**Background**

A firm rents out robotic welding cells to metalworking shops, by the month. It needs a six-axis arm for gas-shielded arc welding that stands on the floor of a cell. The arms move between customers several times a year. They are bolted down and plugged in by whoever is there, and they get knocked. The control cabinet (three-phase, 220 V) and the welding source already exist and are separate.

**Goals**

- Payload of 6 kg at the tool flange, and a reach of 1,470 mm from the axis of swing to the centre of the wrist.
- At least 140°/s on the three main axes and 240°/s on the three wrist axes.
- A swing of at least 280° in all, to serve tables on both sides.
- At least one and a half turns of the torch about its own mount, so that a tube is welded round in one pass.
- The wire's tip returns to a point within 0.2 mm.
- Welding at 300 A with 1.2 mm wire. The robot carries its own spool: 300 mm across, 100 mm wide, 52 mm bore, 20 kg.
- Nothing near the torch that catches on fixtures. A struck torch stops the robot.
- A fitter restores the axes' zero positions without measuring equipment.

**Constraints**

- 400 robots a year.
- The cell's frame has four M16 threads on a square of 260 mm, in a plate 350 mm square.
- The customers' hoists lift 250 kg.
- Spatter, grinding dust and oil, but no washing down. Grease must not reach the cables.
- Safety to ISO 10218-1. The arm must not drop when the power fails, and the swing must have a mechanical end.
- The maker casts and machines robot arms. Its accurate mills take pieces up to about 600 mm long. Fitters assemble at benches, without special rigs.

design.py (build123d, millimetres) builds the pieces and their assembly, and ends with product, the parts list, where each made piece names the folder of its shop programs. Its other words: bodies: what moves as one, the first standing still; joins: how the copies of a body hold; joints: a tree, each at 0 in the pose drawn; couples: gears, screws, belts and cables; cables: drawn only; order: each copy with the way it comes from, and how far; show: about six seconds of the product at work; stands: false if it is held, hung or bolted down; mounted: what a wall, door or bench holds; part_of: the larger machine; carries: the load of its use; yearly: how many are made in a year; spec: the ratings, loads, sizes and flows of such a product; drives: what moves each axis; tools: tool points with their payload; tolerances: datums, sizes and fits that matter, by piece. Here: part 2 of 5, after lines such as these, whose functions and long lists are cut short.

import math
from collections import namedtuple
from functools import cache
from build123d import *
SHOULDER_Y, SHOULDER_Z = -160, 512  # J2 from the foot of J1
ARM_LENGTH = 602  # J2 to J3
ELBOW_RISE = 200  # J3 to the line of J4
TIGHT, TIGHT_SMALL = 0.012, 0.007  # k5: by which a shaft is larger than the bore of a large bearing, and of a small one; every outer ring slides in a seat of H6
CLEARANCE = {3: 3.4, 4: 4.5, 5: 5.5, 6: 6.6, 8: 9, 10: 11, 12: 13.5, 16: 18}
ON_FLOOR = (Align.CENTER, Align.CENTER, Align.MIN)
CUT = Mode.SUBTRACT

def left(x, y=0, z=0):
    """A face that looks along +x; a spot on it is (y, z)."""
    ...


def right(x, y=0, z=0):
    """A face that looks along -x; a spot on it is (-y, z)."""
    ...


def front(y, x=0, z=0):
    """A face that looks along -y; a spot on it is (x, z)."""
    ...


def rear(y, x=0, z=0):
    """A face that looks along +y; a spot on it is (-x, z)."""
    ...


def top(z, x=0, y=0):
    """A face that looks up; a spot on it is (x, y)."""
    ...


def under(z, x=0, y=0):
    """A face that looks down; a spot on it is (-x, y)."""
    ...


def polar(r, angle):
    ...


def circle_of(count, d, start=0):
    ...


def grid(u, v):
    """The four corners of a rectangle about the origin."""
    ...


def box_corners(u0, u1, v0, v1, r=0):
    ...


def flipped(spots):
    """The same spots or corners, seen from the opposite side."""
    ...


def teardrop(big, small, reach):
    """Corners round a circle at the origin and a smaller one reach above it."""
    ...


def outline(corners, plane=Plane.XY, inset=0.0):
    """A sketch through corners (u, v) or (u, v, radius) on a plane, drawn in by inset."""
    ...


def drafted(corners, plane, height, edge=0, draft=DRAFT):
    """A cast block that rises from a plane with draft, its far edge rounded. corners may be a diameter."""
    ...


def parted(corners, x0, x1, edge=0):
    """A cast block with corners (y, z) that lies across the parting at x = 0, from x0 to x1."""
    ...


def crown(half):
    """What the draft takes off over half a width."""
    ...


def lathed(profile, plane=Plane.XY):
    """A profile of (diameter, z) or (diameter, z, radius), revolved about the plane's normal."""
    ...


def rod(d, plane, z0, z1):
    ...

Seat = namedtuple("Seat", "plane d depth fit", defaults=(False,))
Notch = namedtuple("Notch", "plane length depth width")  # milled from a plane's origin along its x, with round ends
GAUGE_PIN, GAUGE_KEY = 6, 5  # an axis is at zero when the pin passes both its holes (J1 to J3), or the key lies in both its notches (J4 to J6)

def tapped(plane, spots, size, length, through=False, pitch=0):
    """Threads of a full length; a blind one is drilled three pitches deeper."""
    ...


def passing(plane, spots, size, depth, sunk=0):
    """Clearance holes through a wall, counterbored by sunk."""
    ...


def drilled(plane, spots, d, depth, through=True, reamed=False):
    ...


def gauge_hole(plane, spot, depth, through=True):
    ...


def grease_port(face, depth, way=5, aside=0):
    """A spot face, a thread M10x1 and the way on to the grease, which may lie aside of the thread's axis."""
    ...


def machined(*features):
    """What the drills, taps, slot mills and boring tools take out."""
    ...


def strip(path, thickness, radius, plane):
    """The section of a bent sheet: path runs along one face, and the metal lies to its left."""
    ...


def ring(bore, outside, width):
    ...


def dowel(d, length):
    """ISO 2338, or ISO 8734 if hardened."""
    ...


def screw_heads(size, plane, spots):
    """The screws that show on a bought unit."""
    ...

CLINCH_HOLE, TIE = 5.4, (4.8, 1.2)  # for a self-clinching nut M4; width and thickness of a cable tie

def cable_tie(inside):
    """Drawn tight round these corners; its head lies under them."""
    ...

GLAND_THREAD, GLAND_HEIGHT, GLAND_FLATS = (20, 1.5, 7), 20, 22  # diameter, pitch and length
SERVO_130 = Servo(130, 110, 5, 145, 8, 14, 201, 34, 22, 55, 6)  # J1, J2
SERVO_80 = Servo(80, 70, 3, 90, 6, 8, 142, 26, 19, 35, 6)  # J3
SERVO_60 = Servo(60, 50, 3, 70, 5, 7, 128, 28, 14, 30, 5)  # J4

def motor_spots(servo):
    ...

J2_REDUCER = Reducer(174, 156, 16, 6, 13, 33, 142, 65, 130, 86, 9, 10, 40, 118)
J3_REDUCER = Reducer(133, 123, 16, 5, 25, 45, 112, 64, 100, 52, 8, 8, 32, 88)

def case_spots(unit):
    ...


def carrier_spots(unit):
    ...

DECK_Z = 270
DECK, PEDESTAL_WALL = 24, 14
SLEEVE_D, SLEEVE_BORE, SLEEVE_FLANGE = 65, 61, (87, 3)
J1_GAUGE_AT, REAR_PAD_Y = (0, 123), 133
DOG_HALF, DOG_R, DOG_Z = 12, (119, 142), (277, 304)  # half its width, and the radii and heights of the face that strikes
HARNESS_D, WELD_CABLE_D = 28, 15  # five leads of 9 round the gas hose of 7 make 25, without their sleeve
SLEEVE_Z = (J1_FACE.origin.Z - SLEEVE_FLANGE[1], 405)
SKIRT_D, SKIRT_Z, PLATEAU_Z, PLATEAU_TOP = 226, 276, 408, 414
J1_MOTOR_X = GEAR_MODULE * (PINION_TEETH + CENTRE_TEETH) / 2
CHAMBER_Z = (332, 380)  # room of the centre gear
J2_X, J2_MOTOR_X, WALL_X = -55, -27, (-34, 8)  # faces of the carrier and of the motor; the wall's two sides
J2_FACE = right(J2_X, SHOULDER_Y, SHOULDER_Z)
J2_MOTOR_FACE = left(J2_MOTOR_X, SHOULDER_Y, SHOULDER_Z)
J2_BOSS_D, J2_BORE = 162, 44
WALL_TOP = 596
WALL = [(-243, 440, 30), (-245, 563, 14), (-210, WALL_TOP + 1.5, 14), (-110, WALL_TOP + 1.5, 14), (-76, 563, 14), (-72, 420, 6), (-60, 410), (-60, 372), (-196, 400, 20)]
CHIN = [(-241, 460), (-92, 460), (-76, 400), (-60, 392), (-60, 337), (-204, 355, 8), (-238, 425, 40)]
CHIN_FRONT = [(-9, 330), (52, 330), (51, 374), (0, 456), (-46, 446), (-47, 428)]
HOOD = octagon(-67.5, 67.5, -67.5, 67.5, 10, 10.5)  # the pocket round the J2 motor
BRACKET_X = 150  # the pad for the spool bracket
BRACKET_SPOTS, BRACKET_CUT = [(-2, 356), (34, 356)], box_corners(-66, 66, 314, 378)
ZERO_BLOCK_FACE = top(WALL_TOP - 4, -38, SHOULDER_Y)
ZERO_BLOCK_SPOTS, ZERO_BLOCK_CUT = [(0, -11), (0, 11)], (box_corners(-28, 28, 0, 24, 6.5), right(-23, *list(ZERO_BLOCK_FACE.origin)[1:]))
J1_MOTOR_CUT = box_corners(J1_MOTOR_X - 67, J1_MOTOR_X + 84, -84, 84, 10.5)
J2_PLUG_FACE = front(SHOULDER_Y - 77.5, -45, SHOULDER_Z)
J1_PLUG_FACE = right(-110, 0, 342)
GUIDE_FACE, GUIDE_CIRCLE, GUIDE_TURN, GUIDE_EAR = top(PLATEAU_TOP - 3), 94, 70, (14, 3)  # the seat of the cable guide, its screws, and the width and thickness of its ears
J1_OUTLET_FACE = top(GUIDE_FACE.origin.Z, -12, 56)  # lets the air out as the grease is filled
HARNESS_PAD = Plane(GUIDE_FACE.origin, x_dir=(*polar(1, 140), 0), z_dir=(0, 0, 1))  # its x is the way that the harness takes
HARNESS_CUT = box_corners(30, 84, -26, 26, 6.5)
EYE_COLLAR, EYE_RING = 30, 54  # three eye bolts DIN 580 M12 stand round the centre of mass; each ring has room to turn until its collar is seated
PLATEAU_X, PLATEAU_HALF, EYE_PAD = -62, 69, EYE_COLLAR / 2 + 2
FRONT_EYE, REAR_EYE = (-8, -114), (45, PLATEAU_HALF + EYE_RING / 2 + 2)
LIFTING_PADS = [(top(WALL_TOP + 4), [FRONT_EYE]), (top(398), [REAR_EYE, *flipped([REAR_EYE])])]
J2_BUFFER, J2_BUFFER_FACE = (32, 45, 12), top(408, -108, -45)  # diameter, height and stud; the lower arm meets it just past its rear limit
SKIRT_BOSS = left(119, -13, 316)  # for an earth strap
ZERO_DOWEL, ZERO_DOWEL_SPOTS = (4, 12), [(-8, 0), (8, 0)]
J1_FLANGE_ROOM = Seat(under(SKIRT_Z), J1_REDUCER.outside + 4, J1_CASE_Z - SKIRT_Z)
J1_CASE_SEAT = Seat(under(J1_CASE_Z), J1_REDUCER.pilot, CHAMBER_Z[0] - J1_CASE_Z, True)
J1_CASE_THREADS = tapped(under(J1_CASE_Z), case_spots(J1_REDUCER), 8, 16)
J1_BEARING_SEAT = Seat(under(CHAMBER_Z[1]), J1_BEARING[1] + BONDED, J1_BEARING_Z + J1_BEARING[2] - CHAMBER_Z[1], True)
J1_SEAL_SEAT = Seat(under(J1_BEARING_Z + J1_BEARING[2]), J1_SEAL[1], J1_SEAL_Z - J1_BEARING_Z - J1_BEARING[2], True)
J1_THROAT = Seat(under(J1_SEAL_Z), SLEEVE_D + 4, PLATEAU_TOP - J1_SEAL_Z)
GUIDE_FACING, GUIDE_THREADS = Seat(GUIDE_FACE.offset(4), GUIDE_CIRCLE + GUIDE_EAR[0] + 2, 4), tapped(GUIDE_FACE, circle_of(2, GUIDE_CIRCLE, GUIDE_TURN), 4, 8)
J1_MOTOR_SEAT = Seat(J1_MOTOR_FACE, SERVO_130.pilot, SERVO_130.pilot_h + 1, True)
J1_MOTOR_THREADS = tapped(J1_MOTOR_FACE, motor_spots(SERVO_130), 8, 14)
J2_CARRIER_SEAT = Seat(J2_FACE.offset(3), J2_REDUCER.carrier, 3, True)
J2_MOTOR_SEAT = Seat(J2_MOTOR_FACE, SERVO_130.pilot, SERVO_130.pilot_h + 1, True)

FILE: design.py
J2_THROAT = Seat(J2_FACE, J2_BORE, J2_MOTOR_X - J2_X - 5)
J2_MOTOR_THREADS = tapped(J2_MOTOR_FACE, motor_spots(SERVO_130), 8, 14)
J2_CARRIER_HOLES = passing(J2_MOTOR_FACE.offset(-J2_MOTOR_SEAT.depth), flipped(carrier_spots(J2_REDUCER)), 10, J2_MOTOR_X - J2_X - J2_MOTOR_SEAT.depth, sunk=10.5)
BRACKET_THREADS = tapped(left(BRACKET_X), BRACKET_SPOTS, 8, 10)
ZERO_BLOCK_THREADS = tapped(ZERO_BLOCK_FACE, ZERO_BLOCK_SPOTS, 5, 9)
ZERO_DOWEL_HOLES = drilled(ZERO_BLOCK_FACE, ZERO_DOWEL_SPOTS, ZERO_DOWEL[0], ZERO_DOWEL[1] / 2 + 1, through=False, reamed=True)
LIFTING_SEATS = [Seat(top(face.origin.Z + 4, *spot), EYE_COLLAR + 1, 4) for face, spots in LIFTING_PADS for spot in spots]
LIFTING_THREADS = [tapped(*LIFTING_PADS[0], 12, 21, through=True), tapped(*LIFTING_PADS[1], 12, 22)]
J2_BUFFER_SEAT, J2_BUFFER_THREAD = Seat(J2_BUFFER_FACE.offset(5), J2_BUFFER[0] + 2, 5), tapped(J2_BUFFER_FACE, [(0, 0)], 8, J2_BUFFER[2] + 2)
SKIRT_THREAD, DOG_GAUGE = tapped(SKIRT_BOSS, [(0, 0)], 6, 10), gauge_hole(under(DOG_Z[0]), J1_GAUGE_AT, DOG_Z[1] - DOG_Z[0])
HARNESS_THREADS = tapped(HARNESS_PAD, [(49, -8), (49, 8)], 5, 8)
J2_PORT, J1_PORT, J1_OUTLET = grease_port(J2_PLUG_FACE, 58), grease_port(J1_PLUG_FACE, 36), grease_port(J1_OUTLET_FACE, 34)


@cache
def turret_skin():
    chin = parted(CHIN, -60, 80) & Solid.extrude(outline(CHIN_FRONT, front(0)), (0, -260, 0))
    with BuildPart() as skin:
        add(lathed([(0, SKIRT_Z), (SKIRT_D, SKIRT_Z), (SKIRT_D, 358, 30), (200, 391, 14), (0, 394)]))
        add(parted(box_corners(-PLATEAU_HALF, PLATEAU_HALF, 381, PLATEAU_TOP, 4), PLATEAU_X, J1_MOTOR_X + 68))  # plateau
        add(drafted(box_corners(-54, 54, 326, 406, 14), left(0), BRACKET_X + 3))  # housing of the pinion
        add(parted(WALL, *WALL_X, 5))
        add(chin)
        add(drafted(J2_BOSS_D, right(-20, SHOULDER_Y, SHOULDER_Z), -J2_X - 17))
        add(drafted(box_corners(-22, 22, 60, WALL_TOP - SHOULDER_Z - 2), right(-20, SHOULDER_Y, SHOULDER_Z), 34))  # pad of the zero block
        add(parted([(105, DOG_Z[0]), (DOG_R[1], DOG_Z[0]), (DOG_R[1], DOG_Z[1], 6), (DOG_R[0] - 2, DOG_Z[1]), (105, DOG_Z[1] + 24)], -DOG_HALF, DOG_HALF))  # stop dog
        add(parted(box_corners(-138, FRONT_EYE[1] + EYE_PAD, WALL_TOP - 20, WALL_TOP + 7, 3), -28, FRONT_EYE[0] + EYE_PAD))  # pads of the eye bolts
        add(parted(box_corners(60, REAR_EYE[1] + EYE_PAD + 2, 362, 402, 4), -REAR_EYE[0] - EYE_PAD - 2, REAR_EYE[0] + EYE_PAD + 2, 3))
        add(drafted(box_corners(-22, 22, -42, 5, 5), right(0, *list(J2_BUFFER_FACE.origin)[1:]), 126, 2))  # shelf of the J2 buffer
        add(drafted(box_corners(-10, 10, -10, 14, 3), SKIRT_BOSS.offset(-14), 14))
    return skin.part


@cache
def turret_room():
    low, high = CHAMBER_Z
    with BuildPart() as room:
        add(lathed([(0, low - 5), (157, low - 5), (157, high, 3), (0, high)]))
        add(lathed([(0, 336), (64, 336, 6), (64, PLATEAU_TOP + 2), (0, PLATEAU_TOP + 2)], top(0, J1_MOTOR_X)))
    return room.part


def make_turret():
    with BuildPart() as turret:
        add(turret_skin())
        add(turret_room(), mode=CUT)
        extrude(outline(HOOD, J2_MOTOR_FACE), 60, mode=CUT)
        extrude(outline(*ZERO_BLOCK_CUT), 40, mode=CUT)
        extrude(outline(BRACKET_CUT, left(BRACKET_X)), 4, mode=CUT)
        extrude(outline(J1_MOTOR_CUT, top(PLATEAU_Z)), 10, mode=CUT)
        extrude(outline(HARNESS_CUT, HARNESS_PAD), 5, mode=CUT)
        add(machined(J1_FLANGE_ROOM, J1_CASE_SEAT, J1_BEARING_SEAT, J1_SEAL_SEAT, J1_THROAT, J1_MOTOR_SEAT, J2_CARRIER_SEAT, J2_MOTOR_SEAT, J2_THROAT), mode=CUT)
        add(machined(J1_CASE_THREADS, J1_MOTOR_THREADS, J2_MOTOR_THREADS, J2_CARRIER_HOLES, BRACKET_THREADS, ZERO_BLOCK_THREADS, HARNESS_THREADS, *J2_PORT, *J1_PORT, *J1_OUTLET), mode=CUT)
        add(machined(ZERO_DOWEL_HOLES, *LIFTING_SEATS, *LIFTING_THREADS, J2_BUFFER_SEAT, J2_BUFFER_THREAD, SKIRT_THREAD, DOG_GAUGE, GUIDE_FACING, GUIDE_THREADS), mode=CUT)
    return turret.part


def make_j2_buffer():
    """Polyurethane on a steel plate with a stud M8."""
    d, height, stud = J2_BUFFER
    with BuildPart() as buffer:
        add(lathed([(0, -stud), (8, -stud), (8, 0), (d, 0), (d, 2), (d - 3, height, 8), (0, height)]))
    return buffer.part


ZERO_BLOCK, POINTER = (28, 42, 26), box_corners(-26, 8, -5.5, 5.5, 2)
ZERO_BLOCK_HOLES = passing(top(ZERO_BLOCK[2]), ZERO_BLOCK_SPOTS, 5, ZERO_BLOCK[2], sunk=3)
ZERO_BLOCK_DOWELS, ZERO_BLOCK_GAUGE = ZERO_DOWEL_HOLES._replace(plane=under(0)), gauge_hole(left(ZERO_BLOCK[0] / 2), (0, 14), ZERO_BLOCK[0])
J2_GAUGE_R = ZERO_BLOCK_FACE.origin.Z + ZERO_BLOCK_GAUGE.spots[0][1] - SHOULDER_Z
POINTER_THREADS = tapped(top(ZERO_BLOCK[2]), [(-8, 0), (3, 0)], 3, 4.5)


def make_zero_block():
    """Guides the pin that sets J2 to zero; two dowels locate it."""
    with BuildPart() as block:
        with BuildSketch():
            RectangleRounded(*ZERO_BLOCK[:2], 3)
        extrude(amount=ZERO_BLOCK[2])
        add(machined(ZERO_BLOCK_HOLES, ZERO_BLOCK_DOWELS, ZERO_BLOCK_GAUGE, POINTER_THREADS), mode=CUT)
    return block.part


def make_zero_pointer():
    """The arm's gauge hole is brought under it by eye, before the pin goes in."""
    with BuildPart() as pointer:
        extrude(outline(POINTER), SHEET)
        add(machined(passing(top(SHEET), POINTER_THREADS.spots, 3, SHEET)), mode=CUT)
    return pointer.part


GUIDE_D, GUIDE_WALL, GUIDE_DRAFT, GUIDE_MOUTH = SLEEVE_BORE - 1, 1.5, 0.55, 5  # the last is the radius of its mouth
GUIDE_HEAD, GUIDE_Z = J1_THROAT.d - 0.6, (DECK_Z - DECK - 4, SLEEVE_Z[1] + 1.5, PLATEAU_Z + SERVO_130.flange + 1)  # its foot under the deck, and the ends of its head
GUIDE_HOLES = passing(GUIDE_FACE.offset(GUIDE_EAR[1]), GUIDE_THREADS.spots, 4, GUIDE_EAR[1])


def guide_draft(d, length):
    return d - 2 * length * math.tan(math.radians(GUIDE_DRAFT))


def make_cable_guide():
    """Lines the J1 sleeve and the deck. It turns with the turret, so the cables that leave over its rolled mouth aren't dragged round it; they fill 41% of it there and 46% at its foot"""
    (foot, neck, mouth), seat = GUIDE_Z, GUIDE_FACE.origin.Z
    bore, skirt, crest = GUIDE_D - 2 * GUIDE_WALL, GUIDE_HEAD - 2 * GUIDE_WALL, mouth - 2 * GUIDE_WALL
    with BuildPart() as guide:
        with BuildSketch(GUIDE_FACE):
            SlotCenterToCenter(GUIDE_CIRCLE, GUIDE_EAR[0], rotation=GUIDE_TURN)
            Circle((skirt + GUIDE_WALL) / 2, mode=CUT)
        extrude(amount=GUIDE_EAR[1])
        add(lathed([(guide_draft(bore, mouth - foot), foot), (guide_draft(GUIDE_D, mouth - foot), foot), (GUIDE_D, crest, 1.2), (guide_draft(skirt, crest - neck), crest, 1.2), (skirt, neck),
                    (guide_draft(GUIDE_HEAD, seat - neck), neck), (GUIDE_HEAD, seat), (guide_draft(GUIDE_HEAD, mouth - seat), mouth, 0.5), (bore, mouth, GUIDE_MOUTH)]))
        add(machined(GUIDE_HOLES), mode=CUT)
    return guide.part


REST, REST_HALF, REST_Z, REST_TIE = 2, 22.5, 74, 92  # thickness, half width, height, and where the tie lies
REST_CABLES = [(REST_HALF - HARNESS_D / 2, HARNESS_D / 2), (WELD_CABLE_D / 2 - REST_HALF, WELD_CABLE_D / 2)]


def make_harness_rest():
    """The harness and the welding cable are tied to it where they leave J1."""
    with BuildPart() as rest:
        extrude(strip([(42, 0), (60, 0), (REST_TIE - 10, REST_Z - REST), (REST_TIE + 8, REST_Z - REST)], REST, REST, front(REST_HALF)), 2 * REST_HALF)
        add(machined(passing(top(REST), HARNESS_THREADS.spots, 5, REST)), mode=CUT)
    return rest.part


def make_rest_tie():
    return cable_tie([(-REST_HALF, -REST), (REST_HALF, -REST), (REST_HALF, HARNESS_D + 10, HARNESS_D / 2), (-REST_HALF, WELD_CABLE_D - 3.5, WELD_CABLE_D / 2)])


# ---------------------------------------------------------------- spool holder
BRACKET, BRACKET_BEND = 8, 15  # thickness and inner radius
SPOOL_AT, CONDUIT_AT, BAR_HALF = (213, 398), (246, 274, 610), 32
BRACKET_SIDE = [(-16, 340, 5), (150, 340, 20), (170, 334, 10), (266, 334, 10), (266, 430, 40), (CONDUIT_AT[1] + BAR_HALF, 575), (CONDUIT_AT[1] + BAR_HALF, CONDUIT_AT[2]),
                (CONDUIT_AT[1] - BAR_HALF, CONDUIT_AT[2]), (CONDUIT_AT[1] - BAR_HALF, 575), (188, 466, 6), (136, 460, 6), (136, 374, 10), (-16, 374, 5)]
DISC_D, DISC_H, DISC_COLLAR = 84, 8, (28, 12)  # the collar's diameter and top
DISC_SPOTS = [(-30, 0), (30, 0)]
DISC_FACE = top(CONDUIT_AT[2], *CONDUIT_AT[:2])
SPOOL_FACE = left(BRACKET_X + BRACKET, *SPOOL_AT)
SPOOL_STUD, COUPLING_STUD, STUD_HOLE = BRACKET + 13, DISC_COLLAR[1] + 12, 12.5  # M12, each with its nut
DISC_THREADS = tapped(DISC_FACE, DISC_SPOTS, 5, BRACKET, through=True)


def make_spool_bracket():
    x, y, z = CONDUIT_AT
    knee = z - BRACKET - BRACKET_BEND
    with BuildPart() as bracket:
        extrude(outline(BRACKET_SIDE, left(BRACKET_X)), BRACKET)
        split(bisect_by=top(knee), keep=Keep.BOTTOM)
        extrude(strip([(x + 38, z), (BRACKET_X, z), (BRACKET_X, knee - 5)], BRACKET, BRACKET_BEND, front(y + BAR_HALF)), 2 * BAR_HALF)
        add(machined(passing(left(BRACKET_X + BRACKET), BRACKET_SPOTS, 8, BRACKET), drilled(DISC_FACE, [(0, 0)], 32, BRACKET), drilled(SPOOL_FACE, [(0, 0)], STUD_HOLE, BRACKET), DISC_THREADS), mode=CUT)
    return bracket.part


def make_spool_spindle():
    """The fixed part of the spool adapter, with its friction brake."""
    with BuildPart() as spindle:
        add(lathed([(0, -SPOOL_STUD), (12, -SPOOL_STUD), (12, 0), (60, 0), (60, 3), (20, 3), (20, 108), (30, 108), (30, 116), (0, 116)]))
        add(screw_heads(10, top(116), [(0, 0)]))  # sets the brake
    return spindle.part


def make_spool_hub():
    """For a spool of 300 with a bore of 52; a lobed nut keeps it on."""
    with BuildPart() as hub:
        add(lathed([(20.2, 3), (112, 3), (112, 6), (109, 6), (109, 7.5), (112, 7.5), (112, 12, 1.5), (50, 12), (50, 126), (32, 126), (32, 107.9), (20.2, 107.9)]))
        with BuildSketch(top(112)):
            Circle(42)
            with PolarLocations(66, 6):
                Circle(31, mode=CUT)
            Circle(22, mode=CUT)
        extrude(amount=12)
        add(ring(50, 62, 3).moved(Pos(0, 0, 121)), mode=CUT)
    return hub.part


DISC_PROFILE = [(0, 0), (DISC_D, 0), (DISC_D, DISC_H - 1), (DISC_D - 2, DISC_H), (DISC_COLLAR[0], DISC_H), DISC_COLLAR, (0, DISC_COLLAR[1])]
DISC_HOLES = passing(top(DISC_H), DISC_SPOTS, 5, DISC_H)
DISC_BORE = drilled(top(DISC_COLLAR[1]), [(0, 0)], STUD_HOLE, DISC_COLLAR[1])


def make_conduit_disc():
    """Keeps the live wire off the bracket."""
    with BuildPart() as plate:
        add(lathed(DISC_PROFILE))
        add(machined(DISC_HOLES, DISC_BORE), mode=CUT)
    return plate.part


def make_conduit_coupling():
    """Quick coupling of the wire conduit, with its inlet cone and bend sleeve."""
    with BuildPart() as coupling:
        add(lathed([(3, -COUPLING_STUD - 12), (7, -COUPLING_STUD - 12), (9.5, -COUPLING_STUD - 4), (9.5, -COUPLING_STUD), (12, -COUPLING_STUD), (12, 0), (16, 0), (16, 22), (24, 24), (24, 32), (29, 34), (29, 58), (22, 60), (22, 68), (3, 68)]))
        with BuildSketch():
            RegularPolygon(9.5, 6, major_radius=False)
            Circle(1.5, mode=CUT)
        extrude(amount=8)
        with Locations(top(32)), PolarLocations(15, 12):  # flutes of its nut
            Cylinder(1.5, 14, align=ON_FLOOR, mode=CUT)
    return coupling.part


# ================================================================ lower arm: z runs from J2 to J3
ARM_PARTING = -125
J2_HUB_X = J2_X - J2_REDUCER.flange_to
J3_X = -62  # face of the J3 carrier
J3_HUB_X = J3_X - J3_REDUCER.flange_to
# z, half width, inner face, outer face, outer edge radius, bow to the rear
ARM_ROWS = [(0, 90, J2_HUB_X - 2, -149, 25, 0), (45, 83, J2_HUB_X - 2, -150, 25, 2), (95, 69, J2_HUB_X - 4, -152, 26, 7), (150, 56, -102, -155, 26, 13), (220, 49, -108, -157, 26, 17),
            (320, 48, -110, -158, 26, 18), (430, 48, -111, -159, 26, 18), (490, 52, -111, -161, 26, 14), (545, 62, J3_HUB_X - 3, -163, 24, 6), (ARM_LENGTH, 69, J3_HUB_X - 2, -164, 22, 0)]
ARM_WALL, ARM_ROOM, ROOM_ROUND = 8, (146, 505), 10  # the cored room begins a wall above the recess, and that end is rounded
CORE_WINDOWS = (245, 420)  # under the cable rail
J2_HUB, J3_HUB = left(J2_HUB_X), left(J3_HUB_X, 0, ARM_LENGTH)
RAIL_X, RAIL_Y = -165, 36
RAIL_SPOTS = [(-RAIL_Y, z) for z in (195, 365, 475)]
UPPER_LUGS, LOWER_LUGS = [(-102, y, 462) for y in (56, -24)], [(-90, y, 128) for y in (54, -34)]  # the faces of the foundry's clamping lugs
STOP_LUG = left(-80, 12, 516)  # takes a stop block where a cell has to limit J3; none is fitted
ARM_PLUG_FACE = right(-137, 14, -4)
J3_PLUG_FACE = right(-159, 22, ARM_LENGTH - 34)
J3_GAUGE_AT, GAUGE_EAR = (-50, 60), (-131, J3_HUB_X - 4)  # from J3, with the arm upright and the forearm level; the ear's two sides

J2_CASE_SEAT = Seat(J2_HUB, J2_REDUCER.pilot, J2_REDUCER.length - J2_REDUCER.flange_to + 4, True)
J2_CASE_THREADS = tapped(J2_HUB, case_spots(J2_REDUCER), 6, 14)
J3_CASE_SEAT = Seat(J3_HUB, J3_REDUCER.pilot, J3_REDUCER.length - J3_REDUCER.flange_to + 5, True)
J3_CASE_THREADS = tapped(J3_HUB, case_spots(J3_REDUCER), 5, 12)
RAIL_THREADS = tapped(right(RAIL_X), RAIL_SPOTS, 6, 8)
STOP_THREADS = tapped(STOP_LUG, [(-20, 0), (0, 0), (20, 0)], 8, 12)
ARM_PORT, J3_PORT = grease_port(ARM_PLUG_FACE, 14), grease_port(J3_PLUG_FACE, 29)
J2_GAUGE = gauge_hole(J2_HUB.offset(-2), (0, J2_GAUGE_R), 14, through=False)
EAR_GAUGE = gauge_hole(left(GAUGE_EAR[1], 0, ARM_LENGTH), J3_GAUGE_AT, GAUGE_EAR[1] - GAUGE_EAR[0])


def arm_row(z):
    """The row at any height, on a smooth curve through ARM_ROWS."""
    k = max(i for i, row in enumerate(ARM_ROWS[:-1]) if row[0] <= z)
    a, b = ARM_ROWS[k], ARM_ROWS[k + 1]
    before, after = ARM_ROWS[k - 1] if k else (-b[0], *b[1:]), ARM_ROWS[k + 2] if k + 2 < len(ARM_ROWS) else (2 * b[0] - a[0], *a[1:])
    step = b[0] - a[0]
    t = (z - a[0]) / step
    return [(1 + 2 * t) * (1 - t) ** 2 * a[i] + t * (1 - t) ** 2 * step * (b[i] - before[i]) / (b[0] - before[0]) + t * t * (3 - 2 * t) * b[i] + t * t * (t - 1) * step * (after[i] - a[i]) / (after[0] - a[0]) for i in range(1, 6)]


def arm_side(z):
    """Half of the section at z, as corners (x, y)."""
    half, inner, outer, radius, _ = arm_row(z)
    return [(inner, half - crown(inner - ARM_PARTING), 6), (ARM_PARTING, half), (outer, half - 2 * crown(ARM_PARTING - outer), radius)]


def arm_section(z, inset=0):
    side = arm_side(z)
    return outline([*side, *[(x, -y, *r) for x, y, *r in side[::-1]]], top(z, 0, arm_row(z)[-1]), inset)


@cache
def arm_skin():
    with BuildPart() as skin:
        loft([arm_section(ARM_LENGTH * k / 24) for k in range(25)])
        for z in (0, ARM_LENGTH):
            side = arm_side(z)
            revolve(outline([(side[0][0], 0), *side, (side[-1][0], 0)], top(z)), Axis((0, 0, z), (1, 0, 0)), 180 if z else -180)
        add(drafted(J2_REDUCER.outside + 1, J2_HUB.offset(-14), 14))
        add(drafted(J3_REDUCER.outside + 1, J3_HUB.offset(-10), 10))
        drop = teardrop(60, 20, 112)
        loft([outline(drop, right(-158).rotated((-4, 0, 0)), -6), outline(drop, right(-138).rotated((-4, 0, 0)), 10)], ruled=True, mode=CUT)
        add(lathed([(44, 1), (52, -3), (76, -3), (84, 1)], right(-164, 0, ARM_LENGTH)), mode=CUT)
        add([drafted(22, right(-151, -u, z), -151 - RAIL_X) for u, z in RAIL_SPOTS])
        add(drafted(box_corners(-31, 31, -10, 10, 9.5), STOP_LUG.offset(-34), 34))
        ear = parted(box_corners(-20, 9, -9, 9, 8.5), *(x - ARM_PARTING for x in GAUGE_EAR), 2)
        add(ear.moved(Pos(ARM_PARTING, J3_GAUGE_AT[0], ARM_LENGTH + J3_GAUGE_AT[1]) * Rot(math.degrees(math.atan2(*J3_GAUGE_AT[::-1])), 0, 0)))
        for x, y, z in UPPER_LUGS + LOWER_LUGS:
            add(drafted(box_corners(-9, 9, -13, 13, 7), left(ARM_PARTING + 2, y, z), x - ARM_PARTING - 2, 3))
    return skin.part


def core_window(z):
    return drafted(box_corners(-11, 11, -26, 26, 10), right(-136, RAIL_Y - 8, z), 50)


@cache
def arm_room():
    low, high = ARM_ROOM[0] + ROOM_ROUND, ARM_ROOM[1]
    with BuildPart() as room:
        loft([arm_section(low + (high - low) * k / 12, ARM_WALL) for k in range(13)])
        loft([arm_section(low - rise, ARM_WALL + ROOM_ROUND - run) for run, rise in (polar(ROOM_ROUND, angle) for angle in (0, 25, 50, 75))])
        add([core_window(z) for z in CORE_WINDOWS])
    return room.part


def make_lower_arm():
    with BuildPart() as arm:
        add(arm_skin())
        add(arm_room(), mode=CUT)
        add(machined(J2_CASE_SEAT, J3_CASE_SEAT), mode=CUT)
        add(machined(J2_CASE_THREADS, J3_CASE_THREADS, RAIL_THREADS, STOP_THREADS, J2_GAUGE, EAR_GAUGE, *ARM_PORT, *J3_PORT), mode=CUT)
    return arm.part


RAIL, RAIL_HALF, RAIL_DEPTH, RAIL_Z = 2, 27, 26, (145, 525)
CLAMP_Z, CLAMP_WIDTH, CLAMP_BAND = (158, 335, 512), 12, 0.7
SADDLE_HEIGHT, SADDLE_SLIT, SADDLE_SQUEEZE = 39, 2, 1.5  # from the rail's back; the band draws a saddle down by the last
RAIL_CABLES = [(-20.5, -9), (-20.5, 15.5)]  # harness and welding cable, from the middle of the rail's back


def make_cable_rail():
    """A channel that carries the harness and the welding cable along the arm."""
    path = [(RAIL_X - RAIL_DEPTH, -RAIL_HALF), (RAIL_X, -RAIL_HALF), (RAIL_X, RAIL_HALF), (RAIL_X - RAIL_DEPTH, RAIL_HALF)]
    with BuildPart() as rail:
        extrude(strip(path, RAIL, RAIL, top(RAIL_Z[0], 0, RAIL_Y)), RAIL_Z[1] - RAIL_Z[0])
        add(machined(passing(right(RAIL_X - RAIL), RAIL_SPOTS, 6, RAIL)), mode=CUT)
    return rail.part


def make_cable_saddle():
    """Its back is glued into the rail. It stands proud, so that the band shuts its slits and grips both cables; it keeps them off the rail's ends and screws"""
    half = RAIL_HALF - RAIL
    with BuildPart() as saddle:
        with BuildSketch():
            add(outline([(-RAIL, -half, RAIL), (-RAIL, half, RAIL), (-SADDLE_HEIGHT, half, 10), (-SADDLE_HEIGHT, -half, 10)]))
            for (x, y), d in zip(RAIL_CABLES, (HARNESS_D, WELD_CABLE_D)):
                with Locations((x, y)):
                    Circle(d / 2, mode=CUT)
                with Locations((x, math.copysign(half, y))):
                    Rectangle(SADDLE_SLIT, d, mode=CUT)
        extrude(amount=CLAMP_WIDTH / 2, both=True)
    return saddle.part


def make_band_clamp():
    """Worm-drive hose clamp, drawn tight round the rail and a saddle."""
    inside = [(0, -RAIL_HALF, 2 * RAIL), (0, RAIL_HALF, 2 * RAIL), (SADDLE_SQUEEZE - SADDLE_HEIGHT, RAIL_HALF, 11), (SADDLE_SQUEEZE - SADDLE_HEIGHT, -RAIL_HALF, 11)]
    with BuildPart() as clamp:
        extrude(outline(inside, inset=-CLAMP_BAND), CLAMP_WIDTH / 2, both=True)
        worm = right(-4, -RAIL_HALF - 5)
        add([rod(10, worm, 0, 17), rod(7, worm, 17, 24)])
        extrude(outline(inside), CLAMP_WIDTH, both=True, mode=CUT)
    return clamp.part


# ================================================================ elbow: the origin is on J3, and J4 runs along y
BARREL_Y, BARREL_HALF = (-190, -34), 73
EAR_Y, EAR_WALL = -76, 9
J4_TEETH, J4_CENTRES, J4_ANGLE = (32, 48), 114.3, -21  # belt 430-5M
J4_MOTOR_X, J4_MOTOR_Z = polar(J4_CENTRES, J4_ANGLE)[0], ELBOW_RISE + polar(J4_CENTRES, J4_ANGLE)[1]
J4_MOTOR_FACE = front(EAR_Y, J4_MOTOR_X, J4_MOTOR_Z)
EAR_RIB = [(66, -172, 192.5, 224.5, 8), (130, -87, 194.2, 197.2, 1.2)]  # the rib from the barrel to the ear, over the motor: x, front, underside, top and radius
NECK_X, NECK_FRONT, ELBOW_WALL = (-60, 50), -166, 7
NECK = [(NECK_FRONT, 41, 8), (-128, 39, 20), (-57, 13, 3), (-57, -19, 4), (-44, -19, 4), (-44, 45, 8), (-30, 56), (-30, 160), (NECK_FRONT, 160)]
NECK_ROOM = [(-159, 49, 6), (-127, 46, 20), (-64, 23, 6), (-52, 52, 6), (-48, 124, 8), (-159, 124, 8)]
NECK_PLAN = [(-64, 0), (-64, -154), (-40, -169), (60, -172), (60, 0)]
HATCH = box_corners(-27, 33, -126, -70, 8)  # opening in the neck's underside
J3_PLATE_X, J3_MOTOR_X = (J3_X - 3, -21), -38
J3_PLATE = [(-62, -20, 14), (-22, -63, 10), (22, -63, 10), (63, -22, 14), (63, 24, 14), (26, 64, 14), (-40, 90), (-62, 60)]
J3_POCKET = box_corners(-42, 42, -42, 42, 8.5)
J3_FACE, J3_MOTOR_FACE = right(J3_X), left(J3_MOTOR_X)
J4_FACE = front(-156, 0, ELBOW_RISE)  # output of the J4 reducer
J4_FLANGE = (128, 118, 12, 16, 16)  # outside, screw circle, screws, depth behind the output, thickness
J4_BODY, J4_SEAL = 106, (100, 130, 12)

J4_SHOULDER = J4_FACE.offset(-J4_FLANGE[3] - J4_FLANGE[4])
ELBOW_REAR = rear(BARREL_Y[1], 0, ELBOW_RISE)
LID_FACE = right(-75, -146, 129)
LID_SIZE, LID_SPOTS = (62, 42), grid(50, 30)
GLAND_FACE = right(NECK_X[0] - 2, -130, 68)
GLAND_SPOTS = circle_of(3, 45, 90)
OUTLET_X, OUTLET_SPOTS = NECK_X[1], [(-142, 61), (-116, 59), (-90, 57), (-65, 108), (-114, 111), (-67, 76)]
PEG_FACE, STOP_BUSH, STOP_BUSH_FACE = right(-65, -65, -4), (CLEARANCE[6], 20, 12), right(NECK_X[0], -73, 32)  # what a stop block on the arm's lug would meet
J3_RING, J3_DOWEL = (35, 68, 3), (6, 16)  # the hard ring under the carrier's screws, and its dowel
DIAMOND_PLAY, DIAMOND_LAND, DIAMOND_ANGLE = 0.03, 1.2, 30  # the dowel's head: its play, the width of its two lands, and the slope of its flanks
GUARD_SPOTS = [(14, 57), (14, 95)]
HATCH_SPOTS = [(-22, 1), (18, 1)]
FEEDER_SPOTS = [(-37, 70), (-17, 70), (3, 70)]
COVER_SPOTS = [(-x, z) for x, z in ((-62, 22), (-22, 62), (24, 61), (84, 9), (136, -15), (133, -68), (30, -58), (-44, -48))]

J4_SEAL_SEAT = Seat(front(BARREL_Y[0], 0, ELBOW_RISE), J4_SEAL[1], J4_SHOULDER.origin.Y - BARREL_Y[0], True)
J4_BODY_SEAT = Seat(J4_SHOULDER, J4_BODY, 30, True)
J4_CASE_THREADS = tapped(J4_SHOULDER, circle_of(J4_FLANGE[2], J4_FLANGE[1]), 5, 12)
J4_MOTOR_SEAT = Seat(J4_MOTOR_FACE, SERVO_60.pilot + 1.5, EAR_WALL)  # the motor slides in it, on screws one size under its holes, to tension the belt
J4_MOTOR_THREADS, J4_MOTOR_WASHER = tapped(J4_MOTOR_FACE, motor_spots(SERVO_60), 4, 10.5), (4.3, 8, 0.5)
J3_CARRIER_SEAT = Seat(J3_FACE.offset(3), J3_REDUCER.carrier, 3, True)
J3_MOTOR_SEAT = Seat(J3_MOTOR_FACE, SERVO_80.pilot, SERVO_80.pilot_h + 0.5, True)
J3_RING_SEAT = Seat(J3_MOTOR_FACE.offset(-J3_MOTOR_SEAT.depth), J3_RING[1] + 0.6, 11.5)
J3_RING_FACE = J3_RING_SEAT.plane.offset(-J3_RING_SEAT.depth)
J3_THROAT = Seat(J3_FACE, 34, J3_RING_FACE.origin.X - J3_X)
J3_MOTOR_THREADS = tapped(J3_MOTOR_FACE, motor_spots(SERVO_80), 6, 13)
J3_CARRIER_HOLES = passing(J3_RING_FACE, flipped(carrier_spots(J3_REDUCER)), 8, J3_THROAT.depth)
J3_DOWEL_HOLES = drilled(J3_FACE, [(0, J3_REDUCER.carrier_circle / 2)], J3_DOWEL[0], J3_THROAT.depth, reamed=True)  # a quarter turn from the grease way
CARRIER_DOWEL_HOLES = J3_DOWEL_HOLES._replace(plane=under(0), through=False)
ELBOW_GAUGE = gauge_hole(right(J3_PLATE_X[0]), flipped([J3_GAUGE_AT])[0], 9, through=False)
J4_GAUGE_X, J4_GAUGE_PAD, BARREL_PAD_HALF = -BARREL_HALF - 3, 16, 10  # the face of the pads on barrel and forearm, their length, and half the width of the barrel's
BARREL_NOTCH = Notch(right(J4_GAUGE_X, BARREL_Y[0] + 9, ELBOW_RISE), 12, 2.5, GAUGE_KEY)
PEG_THREAD, STOP_BUSH_THREAD = tapped(PEG_FACE, [(0, 0)], 6, 10), tapped(STOP_BUSH_FACE, [(0, 0)], 6, ELBOW_WALL, through=True)
LID_THREADS, LID_WINDOW = tapped(LID_FACE, LID_SPOTS, 4, 9), Seat(right(-75, -140, 120), 20, 30)
GLAND_THREADS, GLAND_WINDOW = tapped(GLAND_FACE, GLAND_SPOTS, 4, 9, through=True), Seat(GLAND_FACE, HARNESS_D + 2, 12)
OUTLET_THREADS = tapped(left(OUTLET_X), OUTLET_SPOTS, GLAND_THREAD[0], ELBOW_WALL, through=True, pitch=GLAND_THREAD[1])
GUARD_THREADS = tapped(front(NECK_FRONT + 1.5), GUARD_SPOTS, 4, 6.5, through=True)
HATCH_THREADS = tapped(front(-55.5), HATCH_SPOTS, 4, 6.5)
FEEDER_THREADS = tapped(rear(BARREL_Y[1]), FEEDER_SPOTS, 8, 18, through=True)
COVER_THREADS = tapped(ELBOW_REAR, COVER_SPOTS, 4, 10)
J3_INLET_FACE = rear(61.5, -55, 0)
J3_INLET = grease_port(J3_INLET_FACE, 46, way=4, aside=2)  # the way runs inside the wall between the carrier and the pressure ring
# Faces that are milled out of the casting, as corners on a plane.
BARREL_CUT, EAR_CUT = (box_corners(-77, 76, -76, 76), J4_SEAL_SEAT.plane), (box_corners(-31.5, 56, -58, 33, 10.5), J4_MOTOR_FACE)
REAR_CUTS = [(box_corners(-160, 19.5, 36, 290, 10), FEEDER_THREADS.plane), (box_corners(-20, 90, 94, 290, 10), FEEDER_THREADS.plane)]
GUARD_CUT, HATCH_CUT = (box_corners(4, 80, 24, 122, 8.5), GUARD_THREADS.plane), (box_corners(-44, 70, -40, 12, 10.5), HATCH_THREADS.plane)


def barrel_side(half=BARREL_HALF):
    """Corners (x, z) about J4 of the barrel's right half, from its crown to its keel."""
    cut = 0.58 * half
    return [(0, half + 1), (cut - half, half + 1 - crown(half), 34), (-half, half - cut, 34), (-half, cut - half, 34), (cut - half, crown(half) - half - 1, 34), (0, -half - 1)]


def ear_corners():
    """The ear that carries the J4 motor, as corners (x, z) about J4."""
    x, z = J4_MOTOR_X, J4_MOTOR_Z - ELBOW_RISE
    return [(0, 50), (60, 28), (x + 38, z + 32, 10), (x + 33, z - 36, 10), (0, z - 40)]


@cache
def elbow_skin():
    y0, y1 = BARREL_Y
    side = barrel_side()
    neck = parted(NECK, *NECK_X) & Solid.extrude(outline(NECK_PLAN, top(-30)), (0, 0, 200))
    with BuildPart() as skin:
        for corners, y in (([*side, *flipped(side[1:-1])[::-1]], y0 - 5), (ear_corners(), EAR_Y - 6)):
            add(Solid.extrude(outline(corners, front(y1 + 8, 0, ELBOW_RISE)), (0, y0, 0)) & parted(box_corners(y, y1 + 6, 100, 300), -80, 150))
        add(neck)
        loft([outline(box_corners(y, EAR_Y + 4, z0, z1, r), left(x)) for x, y, z0, z1, r in EAR_RIB], ruled=True)
        add(drafted(flipped(J3_PLATE), right(J3_PLATE_X[1]), J3_PLATE_X[1] - J3_PLATE_X[0]))
        add(drafted(box_corners(-35, 35, -25, 25, 7), LID_FACE.offset(-75), 75))
        add(drafted(61, GLAND_FACE.offset(-62), 62))
        add(drafted(15, PEG_FACE.offset(-20), 20, 2))
        add(drafted(box_corners(-J4_GAUGE_PAD, 2, -BARREL_PAD_HALF, BARREL_PAD_HALF, 3), right(J4_GAUGE_X + 8, y0, ELBOW_RISE), 8))
    return skin.part


def belt_room(plane):
    """Round both pulleys of J4, on a plane that looks forward from the axis."""
    x, z = J4_MOTOR_X, J4_MOTOR_Z - ELBOW_RISE
    with BuildSketch(plane) as room:
        Circle(50)
        with Locations((x, z)):
            Circle(29.5)
        with Locations(Pos(x / 2, z / 2) * Rot(0, 0, J4_ANGLE)):
            add(outline([(-J4_CENTRES / 2, -41.5), (J4_CENTRES / 2, -29), (J4_CENTRES / 2, 29), (-J4_CENTRES / 2, 41.5)]))
    return room.sketch


@cache
def elbow_room():
    with BuildPart() as room:
        extrude(outline(NECK_ROOM, left(NECK_X[0] + ELBOW_WALL)), NECK_X[1] - NECK_X[0] - 2 * ELBOW_WALL)
        extrude(outline(NECK_PLAN, top(0), ELBOW_WALL + 1), 130, mode=Mode.INTERSECT)
        extrude(belt_room(front(BARREL_Y[1], 0, ELBOW_RISE)), BARREL_Y[1] - EAR_Y - EAR_WALL)
        add(rod(100, J4_SHOULDER, -60, 0))
        extrude(outline(HATCH, top(5)), 50)
    return room.part


def make_elbow_housing():
    with BuildPart() as elbow:
        add(elbow_skin())
        add(elbow_room(), mode=CUT)
        extrude(outline(J3_POCKET, J3_MOTOR_FACE), 100, mode=CUT)
        for corners, face in (BARREL_CUT, *REAR_CUTS, EAR_CUT, GUARD_CUT, HATCH_CUT):
            extrude(outline(corners, face), 12, mode=CUT)
        add(machined(J4_SEAL_SEAT, J4_BODY_SEAT, J4_MOTOR_SEAT, J3_CARRIER_SEAT, J3_MOTOR_SEAT, J3_RING_SEAT, J3_THROAT, LID_WINDOW, GLAND_WINDOW), mode=CUT)
        add(machined(J3_DOWEL_HOLES, ELBOW_GAUGE, BARREL_NOTCH, PEG_THREAD, STOP_BUSH_THREAD), mode=CUT)
        add(machined(J4_CASE_THREADS, J4_MOTOR_THREADS, J3_MOTOR_THREADS, J3_CARRIER_HOLES, LID_THREADS, GLAND_THREADS, OUTLET_THREADS, GUARD_THREADS, HATCH_THREADS, FEEDER_THREADS, COVER_THREADS, *J3_INLET), mode=CUT)
    return elbow.part


def make_j3_dowel():
    """A diamond pin, pressed into the carrier with its lands square to the radius. The carrier's spigot centres the elbow; the pin only clocks it, and gives 0.07 each way along the radius"""
    d, length = J3_DOWEL
    head, slope = d - DIAMOND_PLAY, math.tan(math.radians(DIAMOND_ANGLE))
    tip = (math.sqrt(head**2 - DIAMOND_LAND**2) + DIAMOND_LAND / slope) / 2
    with BuildPart() as pin:
        with BuildSketch(top(length / 2)):
            Circle(head / 2)
            Polygon((tip, 0), (0, tip * slope), (-tip, 0), (0, -tip * slope), mode=Mode.INTERSECT)
        extrude(amount=length / 2)
        Cylinder(d, length / 2, align=ON_FLOOR)
        add(dowel(d + TIGHT, length), mode=Mode.INTERSECT)
    return pin.part


def make_pressure_ring():
    """Spreads the 240 kN of the J3 carrier's screws over the aluminium, at 110 MPa"""
    with BuildPart() as plate:
        add(ring(*J3_RING))
        add(machined(J3_CARRIER_HOLES._replace(plane=top(J3_RING[2]))), mode=CUT)
    return plate.part


# The covers of belts and forearm, the side lid and the connector plate go on with oil-proof flange sealant; the other lids have no gaskets and keep out spatter only
SHEET, SHEET_BEND = 1.5, 1.5
GUARD_FROM, GUARD_ANGLE, GUARD_LENGTH, GUARD_DEPTH = (76, 70), 36, 68, 78
GUARD_EDGE = Plane((GUARD_FROM[0], GUARD_THREADS.plane.origin.Y, GUARD_FROM[1]), x_dir=(0, -1, 0), z_dir=(polar(1, GUARD_ANGLE)[0], 0, polar(1, GUARD_ANGLE)[1]))
FEEDER_PLUG_FACE = Plane(GUARD_EDGE.from_local_coords((-50, 0, 36)), x_dir=(0, 1, 0), z_dir=GUARD_EDGE.y_dir)


def make_lead_guard():
    """Shields the leads of the J4 motor from spatter, and carries the feeder's socket."""
    face, lap = GUARD_THREADS.plane, SHEET + SHEET_BEND + 1
    a, b = ((p.X, p.Z) for p in (GUARD_EDGE.from_local_coords((0, -lap, z)) for z in (0, GUARD_LENGTH)))
    with BuildPart() as guard:
        extrude(outline([(7, 50, 2), (42, 50, 4), a, b, (122, 121, 2), (58, 121, 4), (38, 102, 4), (7, 102, 2)], face), SHEET)
        extrude(strip([(SHEET, -lap - 1), (SHEET, 0), (-GUARD_DEPTH, 0)], SHEET, SHEET_BEND, GUARD_EDGE), GUARD_LENGTH)
        add(machined(passing(face.offset(SHEET), GUARD_SPOTS, 4, SHEET), drilled(FEEDER_PLUG_FACE, [(0, 0)], 24.5, SHEET)), mode=CUT)
    return guard.part


def make_feeder_socket():
    """Round connector, 10 poles, with its plug."""
    with BuildPart() as socket:
        add(lathed([(0, -9), (24, -9), (24, 0), (34, 0), (34, 3), (27, 3), (27, 8), (32, 8), (32, 22), (27, 24), (25, 48), (22, 49), (22, 56), (0, 56)]))
    return socket.part


def lock_nut(thread, flats, height):
    with BuildPart() as nut:
        with BuildSketch():
            RegularPolygon(flats / 2, 6, major_radius=False)
            Circle(thread / 2, mode=CUT)
        extrude(amount=height)
    return nut.part


def make_hatch_lid():
    tab = HATCH_THREADS.plane.origin.Y
    with BuildPart() as lid:
        extrude(strip([(tab, -6), (tab, 9), (-130, 37.5)], SHEET, SHEET_BEND, left(-32)), 70)
        add(machined(passing(front(tab - SHEET), HATCH_SPOTS, 4, SHEET)), mode=CUT)
    return lid.part


def make_side_lid():
    with BuildPart() as lid:
        with BuildSketch():
            RectangleRounded(*LID_SIZE, 3)
            with Locations(LID_SPOTS):
                Circle(CLEARANCE[4] / 2, mode=CUT)
        extrude(amount=SHEET)
    return lid.part


HARNESS_GROMMET, GROMMET_ROOM = (HARNESS_D, 35, 8), 7  # it is slit, and the collar squeezes it onto the harness
GLAND_PROFILE = [(HARNESS_GROMMET[1], 0), (58, 0), (58, 13.5), (55, 15), (HARNESS_D + 5, 15), (HARNESS_D + 2, 13.5), (HARNESS_D + 2, GROMMET_ROOM), (HARNESS_GROMMET[1], GROMMET_ROOM)]
GLAND_HOLES = passing(top(15), GLAND_SPOTS, 4, 15, sunk=4)


def make_harness_collar():
    with BuildPart() as collar:
        add(lathed(GLAND_PROFILE))
        add(machined(GLAND_HOLES), mode=CUT)
    return collar.part


BELT_COVER, J4_SLEEVE_D, J4_SLEEVE_BORE = 8, 55, 51
J4_REAR_SEAL = (J4_SLEEVE_D, 68, 6)
BELT_COVER_SEAT, BELT_COVER_BORE = Seat(top(BELT_COVER), J4_REAR_SEAL[1], J4_REAR_SEAL[2], True), Seat(top(BELT_COVER), 58, BELT_COVER)
BELT_COVER_HOLES = passing(top(BELT_COVER), COVER_SPOTS, 4, BELT_COVER, sunk=4)
BELT_COVER_OUTLINE = flipped([(30, 72, 34), (-30, 72, 34), (-72, 30, 34), (-72, -30, 34), (-30, -72, 34), (139, -74, 10), (144, -9, 10), (68, 25, 12), (60, 43, 20)])


def make_belt_cover():
    with BuildPart() as cover:
        extrude(outline(BELT_COVER_OUTLINE), BELT_COVER)
        add(machined(BELT_COVER_SEAT, BELT_COVER_BORE, BELT_COVER_HOLES), mode=CUT)
    return cover.part


# ---------------------------------------------------------------- wire feeder
FEEDER_X, FEEDER_Y, FEEDER_Z, FEEDER_CUT = (-52, 118), (42, 260), (106, 272), 20
HINGE_X, HINGE_Y = 20, (78, 224)
SHELF, SHELF_BEND, SHELF_X, FRAME = 6, 8, (-18, 68), 2
SHELF_SPOTS = [(x, y) for x in (-6, 54) for y in (80, 222)]
BULKHEAD_X = 18
WIRE_Z = ELBOW_RISE
HOOD_SPOTS = [(72, 116), (236, 116)]
LOUVRE = (56, 10, 5)
LOUVRE_SPOTS = [(y, z) for y in (98, 204) for z in (139, 158, 214, 233)]
DOOR_WINDOW = [(66, 164, 8), (112, 164, 10), (138, 190, 10), (138, 230, 8), (66, 230, 8)]
DOOR_MIDDLE = sum(FEEDER_Y) / 2


def make_feeder_shelf():
    y, z = BARREL_Y[1], FEEDER_Z[0]
    with BuildPart() as shelf:
        extrude(strip([(FEEDER_Y[1] - 20, z), (y, z), (y, 57)], SHELF, SHELF_BEND, left(SHELF_X[0])), SHELF_X[1] - SHELF_X[0])
        add(machined(passing(rear(y + SHELF), FEEDER_SPOTS, 8, SHELF), SHELF_THREADS), mode=CUT)
    return shelf.part


SHELF_THREADS = tapped(top(FEEDER_Z[0]), SHELF_SPOTS, 6, SHELF, through=True)


def feeder_section():
    """The outside of the case, as corners (x, z), from the door's lower edge over the top."""
    (x0, x1), (z0, z1) = FEEDER_X, FEEDER_Z
    return [(x0, z0), (x0, z1 - FEEDER_CUT), (x0 + FEEDER_CUT, z1), (x1 - FEEDER_CUT, z1), (x1, z1 - FEEDER_CUT), (x1, z0)]


FRAME_FRONT, FRAME_REAR = front(FEEDER_Y[0]), rear(FEEDER_Y[1])
TERMINAL_SPOTS, VALVE_SPOT, WELD_INLET, LEAD_INLET = [(48, 240), (96, 240)], (100, 126), (68, 126), (98, 156)
FRAME_GROMMETS, GROMMET_HOLE = [(FRAME_FRONT, WELD_INLET), (FRAME_FRONT, LEAD_INLET), (FRAME_REAR, (0, WIRE_Z))], 20
BULKHEAD_BACK, HOSE_WAY = left(BULKHEAD_X + FRAME), (110, 128)
GROMMETS = [*FRAME_GROMMETS, (BULKHEAD_BACK, HOSE_WAY)]
DRIVE_SPOTS = [(y + DOOR_MIDDLE, z + WIRE_Z) for y, z in grid(150, 84)]
DRIVE_MOTOR_AT, DRIVE_MOTOR_D, POWER_STUD = (DOOR_MIDDLE, WIRE_Z - 34), 70, (98, 164)
ROLL_D, ROLL_SPOTS = 30, [(y + DOOR_MIDDLE, z + WIRE_Z) for y, z in grid(56, 30.2)]
HINGE_LEAF, HINGE_PIN_Z, HINGE_SPOTS = 2, 4.2, [(15, -9), (15, 9)]
HOOD_HOLES, DRIVE_HOLES = passing(left(FEEDER_X[1]), HOOD_SPOTS, 4, SHEET), passing(right(BULKHEAD_X - 6), flipped(DRIVE_SPOTS), 4, 6)
HINGE_HOLES, DOOR_HOLES = (passing(top(FEEDER_Z[1]), [(HINGE_X + way * u, y + v) for y in HINGE_Y for u, v in HINGE_SPOTS], 4, SHEET) for way in (1, -1))
HOOD_NUTS, HINGE_NUTS, DRIVE_NUTS = (drilled(h.plane.offset(-h.depth), h.spots, CLINCH_HOLE, FRAME, reamed=True) for h in (HOOD_HOLES, HINGE_HOLES, DRIVE_HOLES))
LATCH_AT, LATCH_HOLE = (DOOR_MIDDLE, 154), (22, 36)
SILL_Z, CATCH, BOLT_TRAVEL = 128, 4, 6  # the door shuts on the sill, and the bolt reaches behind it by CATCH
BEAD, BEAD_SPOTS = (68, 4, 2), [(DOOR_MIDDLE + way * 54, 145) for way in (-1, 1)]


def make_feeder_frame():
    (y0, y1), (z0, z1) = FEEDER_Y, FEEDER_Z
    x0, x1 = FEEDER_X[0] + SHEET, FEEDER_X[1] - SHEET
    ends = [(u, v - 10) if v == z0 else (u, v, 3) for u, v in feeder_section()]
    with BuildPart() as frame:
        extrude(strip([(y0, z1), (y0, z0), (y1, z0), (y1, z1)], FRAME, FRAME, left(x0)), x1 - x0)
        extrude(outline(ends, front(y1 + 1), SHEET), y1 - y0 + 2, mode=Mode.INTERSECT)
        for x, path in ((x1, [(x1 - 9, z0), (x1, z0), (x1, SILL_Z)]), (x0, [(x0, SILL_Z), (x0, z0), (x0 + 9, z0)])):
            extrude(outline(box_corners(x - 8, x + 8, y0 + 9, y1 - 9), top(z0)), FRAME, mode=CUT)
            extrude(strip(path, FRAME, FRAME, front(y1 - 12)), y1 - y0 - 24)
        add(machined(passing(top(z0 + FRAME), SHELF_SPOTS, 6, FRAME), passing(FRAME_FRONT, TERMINAL_SPOTS, 4, FRAME), HOOD_NUTS), mode=CUT)
        for face, spot, d in ((FRAME_FRONT, (0, WIRE_Z), 32), (FRAME_FRONT, VALVE_SPOT, 10.5), *[(face, spot, GROMMET_HOLE) for face, spot in FRAME_GROMMETS]):
            add(machined(drilled(face, [spot], d, FRAME)), mode=CUT)
    return frame.part


def make_feeder_bulkhead():
    """Parts the wire's room from the motor's."""
    y0, y1, z0, z1 = FEEDER_Y[0] + 6, FEEDER_Y[1] - 6, FEEDER_Z[0] + FRAME, FEEDER_Z[1] - SHEET
    with BuildPart() as bulkhead:
        extrude(strip([(46, z1), (BULKHEAD_X, z1), (BULKHEAD_X, z0), (63, z0)], FRAME, FRAME, front(y1)), y1 - y0)
        add(machined(passing(top(z0 + FRAME), SHELF_SPOTS[2:], 6, FRAME), HINGE_NUTS, DRIVE_NUTS), mode=CUT)
        for spot, d in ((DRIVE_MOTOR_AT, DRIVE_MOTOR_D + 2), (POWER_STUD, 22), (HOSE_WAY, GROMMET_HOLE)):
            add(machined(drilled(BULKHEAD_BACK, [spot], d, FRAME)), mode=CUT)
    return bulkhead.part


def make_feed_drive():
    plate = right(BULKHEAD_X)
    with BuildPart() as drive:
        extrude(outline(flipped(box_corners(DOOR_MIDDLE - 84, DOOR_MIDDLE + 84, WIRE_Z - 50, WIRE_Z + 50, 8)), plate), 6)
        add(rod(DRIVE_MOTOR_D, left(BULKHEAD_X, *DRIVE_MOTOR_AT), -1, 88))
        for y0, y1 in ((-84, -47), (-9, 9), (47, 84)):  # guides of the wire
            extrude(outline(flipped(box_corners(DOOR_MIDDLE + y0, DOOR_MIDDLE + y1, WIRE_Z - 9, WIRE_Z + 9, 2)), plate), BULKHEAD_X + 9)
        add(rod(26, front(DOOR_MIDDLE - 80, 0, WIRE_Z), 0, 20))
        for way in (-1, 1):
            extrude(outline(flipped(box_corners(DOOR_MIDDLE + way * 6, DOOR_MIDDLE + way * 64, WIRE_Z + 32, WIRE_Z + 42, 3)), plate), BULKHEAD_X + 6)
            add(lathed([(0, 5), (6, 5), (6, 42), (17, 42), (15, 62), (0, 62)], top(WIRE_Z, -2, DOOR_MIDDLE + way * 57)))
        add(rod(14, left(BULKHEAD_X, *POWER_STUD), -1, 56))
        roll = [(0, 0), (10, 0), (10, 9), (ROLL_D, 9), (ROLL_D, 17.3), (ROLL_D - 1.2, 18), (ROLL_D, 18.7), (ROLL_D, 24), (22, 24), (20, 32), (0, 32)]
        add([lathed(roll, right(BULKHEAD_X, *spot)) for spot in ROLL_SPOTS])
        add(machined(DRIVE_HOLES), mode=CUT)
        add(rod(2, front(FEEDER_Y[1], 0, WIRE_Z), 0, FEEDER_Y[1]), mode=CUT)
    return drive.part


def make_grommet():
    with BuildPart() as grommet:
        add(lathed([(15.5, 2), (25, 2, 1), (25, 0), (GROMMET_HOLE, 0), (GROMMET_HOLE, -FRAME), (23, -FRAME), (20, -FRAME - 3), (15.5, -FRAME - 3)]))
    return grommet.part


def make_gas_valve():
    """Its inlet passes the wall at z = 0."""
    with BuildPart() as valve:
        add(lathed([(4, 24), (7, 24), (8, 20), (7, 20), (7, 14), (10, 12), (10, 0), (22, 0), (22, -40), (4, -40)]))
        add(rod(20, front(0, 0, -27), -22, 0))
    return valve.part


TERMINAL_THREADS = tapped(top(0), [(-24, 0), (24, 0)], 4, 10)


def make_terminal_block():
    with BuildPart() as block:
        extrude(outline(box_corners(-30, 30, -9, 9, 2)), -20)
        add(machined(TERMINAL_THREADS), mode=CUT)
    return block.part


def hinge_leaf(knuckles, pin):
    """One half of a butt hinge about y; it lies on z = 0, on the side of +x."""
    axis = rear(0, 0, HINGE_PIN_Z)
    with BuildPart() as leaf:
        extrude(outline(box_corners(4.4, 21, -16, 16, 1)), HINGE_LEAF)
        for y0, y1 in knuckles:
            add(rod(8, axis, y0, y1))
            extrude(outline(box_corners(1, 6, y0, y1), top(0.3)), HINGE_LEAF)
        add(rod(3.9 if pin else 4, axis, -16, 16), mode=Mode.ADD if pin else CUT)
        add(machined(passing(top(HINGE_LEAF), HINGE_SPOTS, 4, HINGE_LEAF)), mode=CUT)
    return leaf.part


def bolt_bar(play=0.0):
    """The part of the latch's bolt that slides in its case; its thumb piece shows in the case's window."""
    with BuildPart() as bar:
        extrude(outline(box_corners(-6 - play, 6 + play, -LATCH_HOLE[1] / 2 - 1, 4 + BOLT_TRAVEL * bool(play)), top(-SHEET - FRAME - 0.5 + play)), -5 - 2 * play)
        extrude(outline(box_corners(-4.5 - play, 4.5 + play, -12, -2 + BOLT_TRAVEL * bool(play)), top(1.5 + 5 * play)), -7)
    return bar.part


def make_latch_bolt():
    """Its spring, inside the case, pushes it down behind the sill; its ramp rides over the sill as the door shuts."""
    face, tip = -SHEET - FRAME - 0.5, SILL_Z - CATCH - LATCH_AT[1]
    with BuildPart() as bolt:
        add(bolt_bar())
        extrude(outline([(-LATCH_HOLE[1] / 2, face), (tip, face), (tip, face - 0.5), (tip + CATCH + 0.5, face - 5), (-LATCH_HOLE[1] / 2, face - 5)], left(-6)), 12)
    return bolt.part


def make_door_latch():
    """The case of a flush slide latch, which snaps into the door; the door's outer face is z = 0."""
    (u, v), barb = LATCH_HOLE, 0.5
    with BuildPart() as latch:
        extrude(outline(box_corners(-u / 2 - 2, u / 2 + 2, -v / 2 - 2, v / 2 + 2, 2)), 2)
        extrude(outline(box_corners(-u / 2 + 0.1, u / 2 - 0.1, -v / 2 + 0.1, v / 2 - 0.1)), -12)
        for way in (-1, 1):
            extrude(outline([(way * (u / 2 - 0.5), -SHEET), (way * (u / 2 + barb), -SHEET), (way * (u / 2 - 0.5), -7)], front(5)), 10)
            extrude(outline(box_corners(way * (u / 2 - 3), way * (u / 2 - 1.2), -v / 2 + 2, v / 2 - 2), top(-1)), -12, mode=CUT)
        extrude(outline(box_corners(-7, 7, -14, 14, 2), top(2)), -2.5, mode=CUT)
        add(bolt_bar(0.1), mode=CUT)
    return latch.part


def make_door_pane():
    with BuildPart() as pane:
        extrude(outline([(y - DOOR_MIDDLE, *rest) for y, *rest in DOOR_WINDOW], inset=-5), SHEET)
    return pane.part


def make_feeder_hood():
    (y0, y1), x1 = FEEDER_Y, FEEDER_X[1]
    length, width, height = LOUVRE
    path = [*feeder_section()[:2:-1], (HINGE_X + 2, FEEDER_Z[1])]
    with BuildPart() as hood:
        extrude(strip(path, SHEET, SHEET_BEND, front(y1)), y1 - y0)
        for y, z in LOUVRE_SPOTS:
            for sunk, mode in ((0, Mode.ADD), (SHEET, CUT)):
                face = left(x1 - sunk, y, z)
                sheet = [face.from_local_coords(p) for p in ((-length / 2, -width / 2), (length / 2, -width / 2), (length / 2, width / 2), (-length / 2, width / 2))]
                lip = [face.from_local_coords((u, -width / 2, height)) for u in (height - length / 2, length / 2 - height)]
                sides = (sheet, (sheet[0], sheet[1], lip[1], lip[0]), (sheet[3], sheet[2], lip[1], lip[0]), (sheet[0], sheet[3], lip[0]), (sheet[1], sheet[2], lip[1]))
                add(Solid(Shell([Face(Wire.make_polygon(side)) for side in sides])).fix(), mode=mode)
        add(machined(HOOD_HOLES, HINGE_HOLES), mode=CUT)
    return hood.part
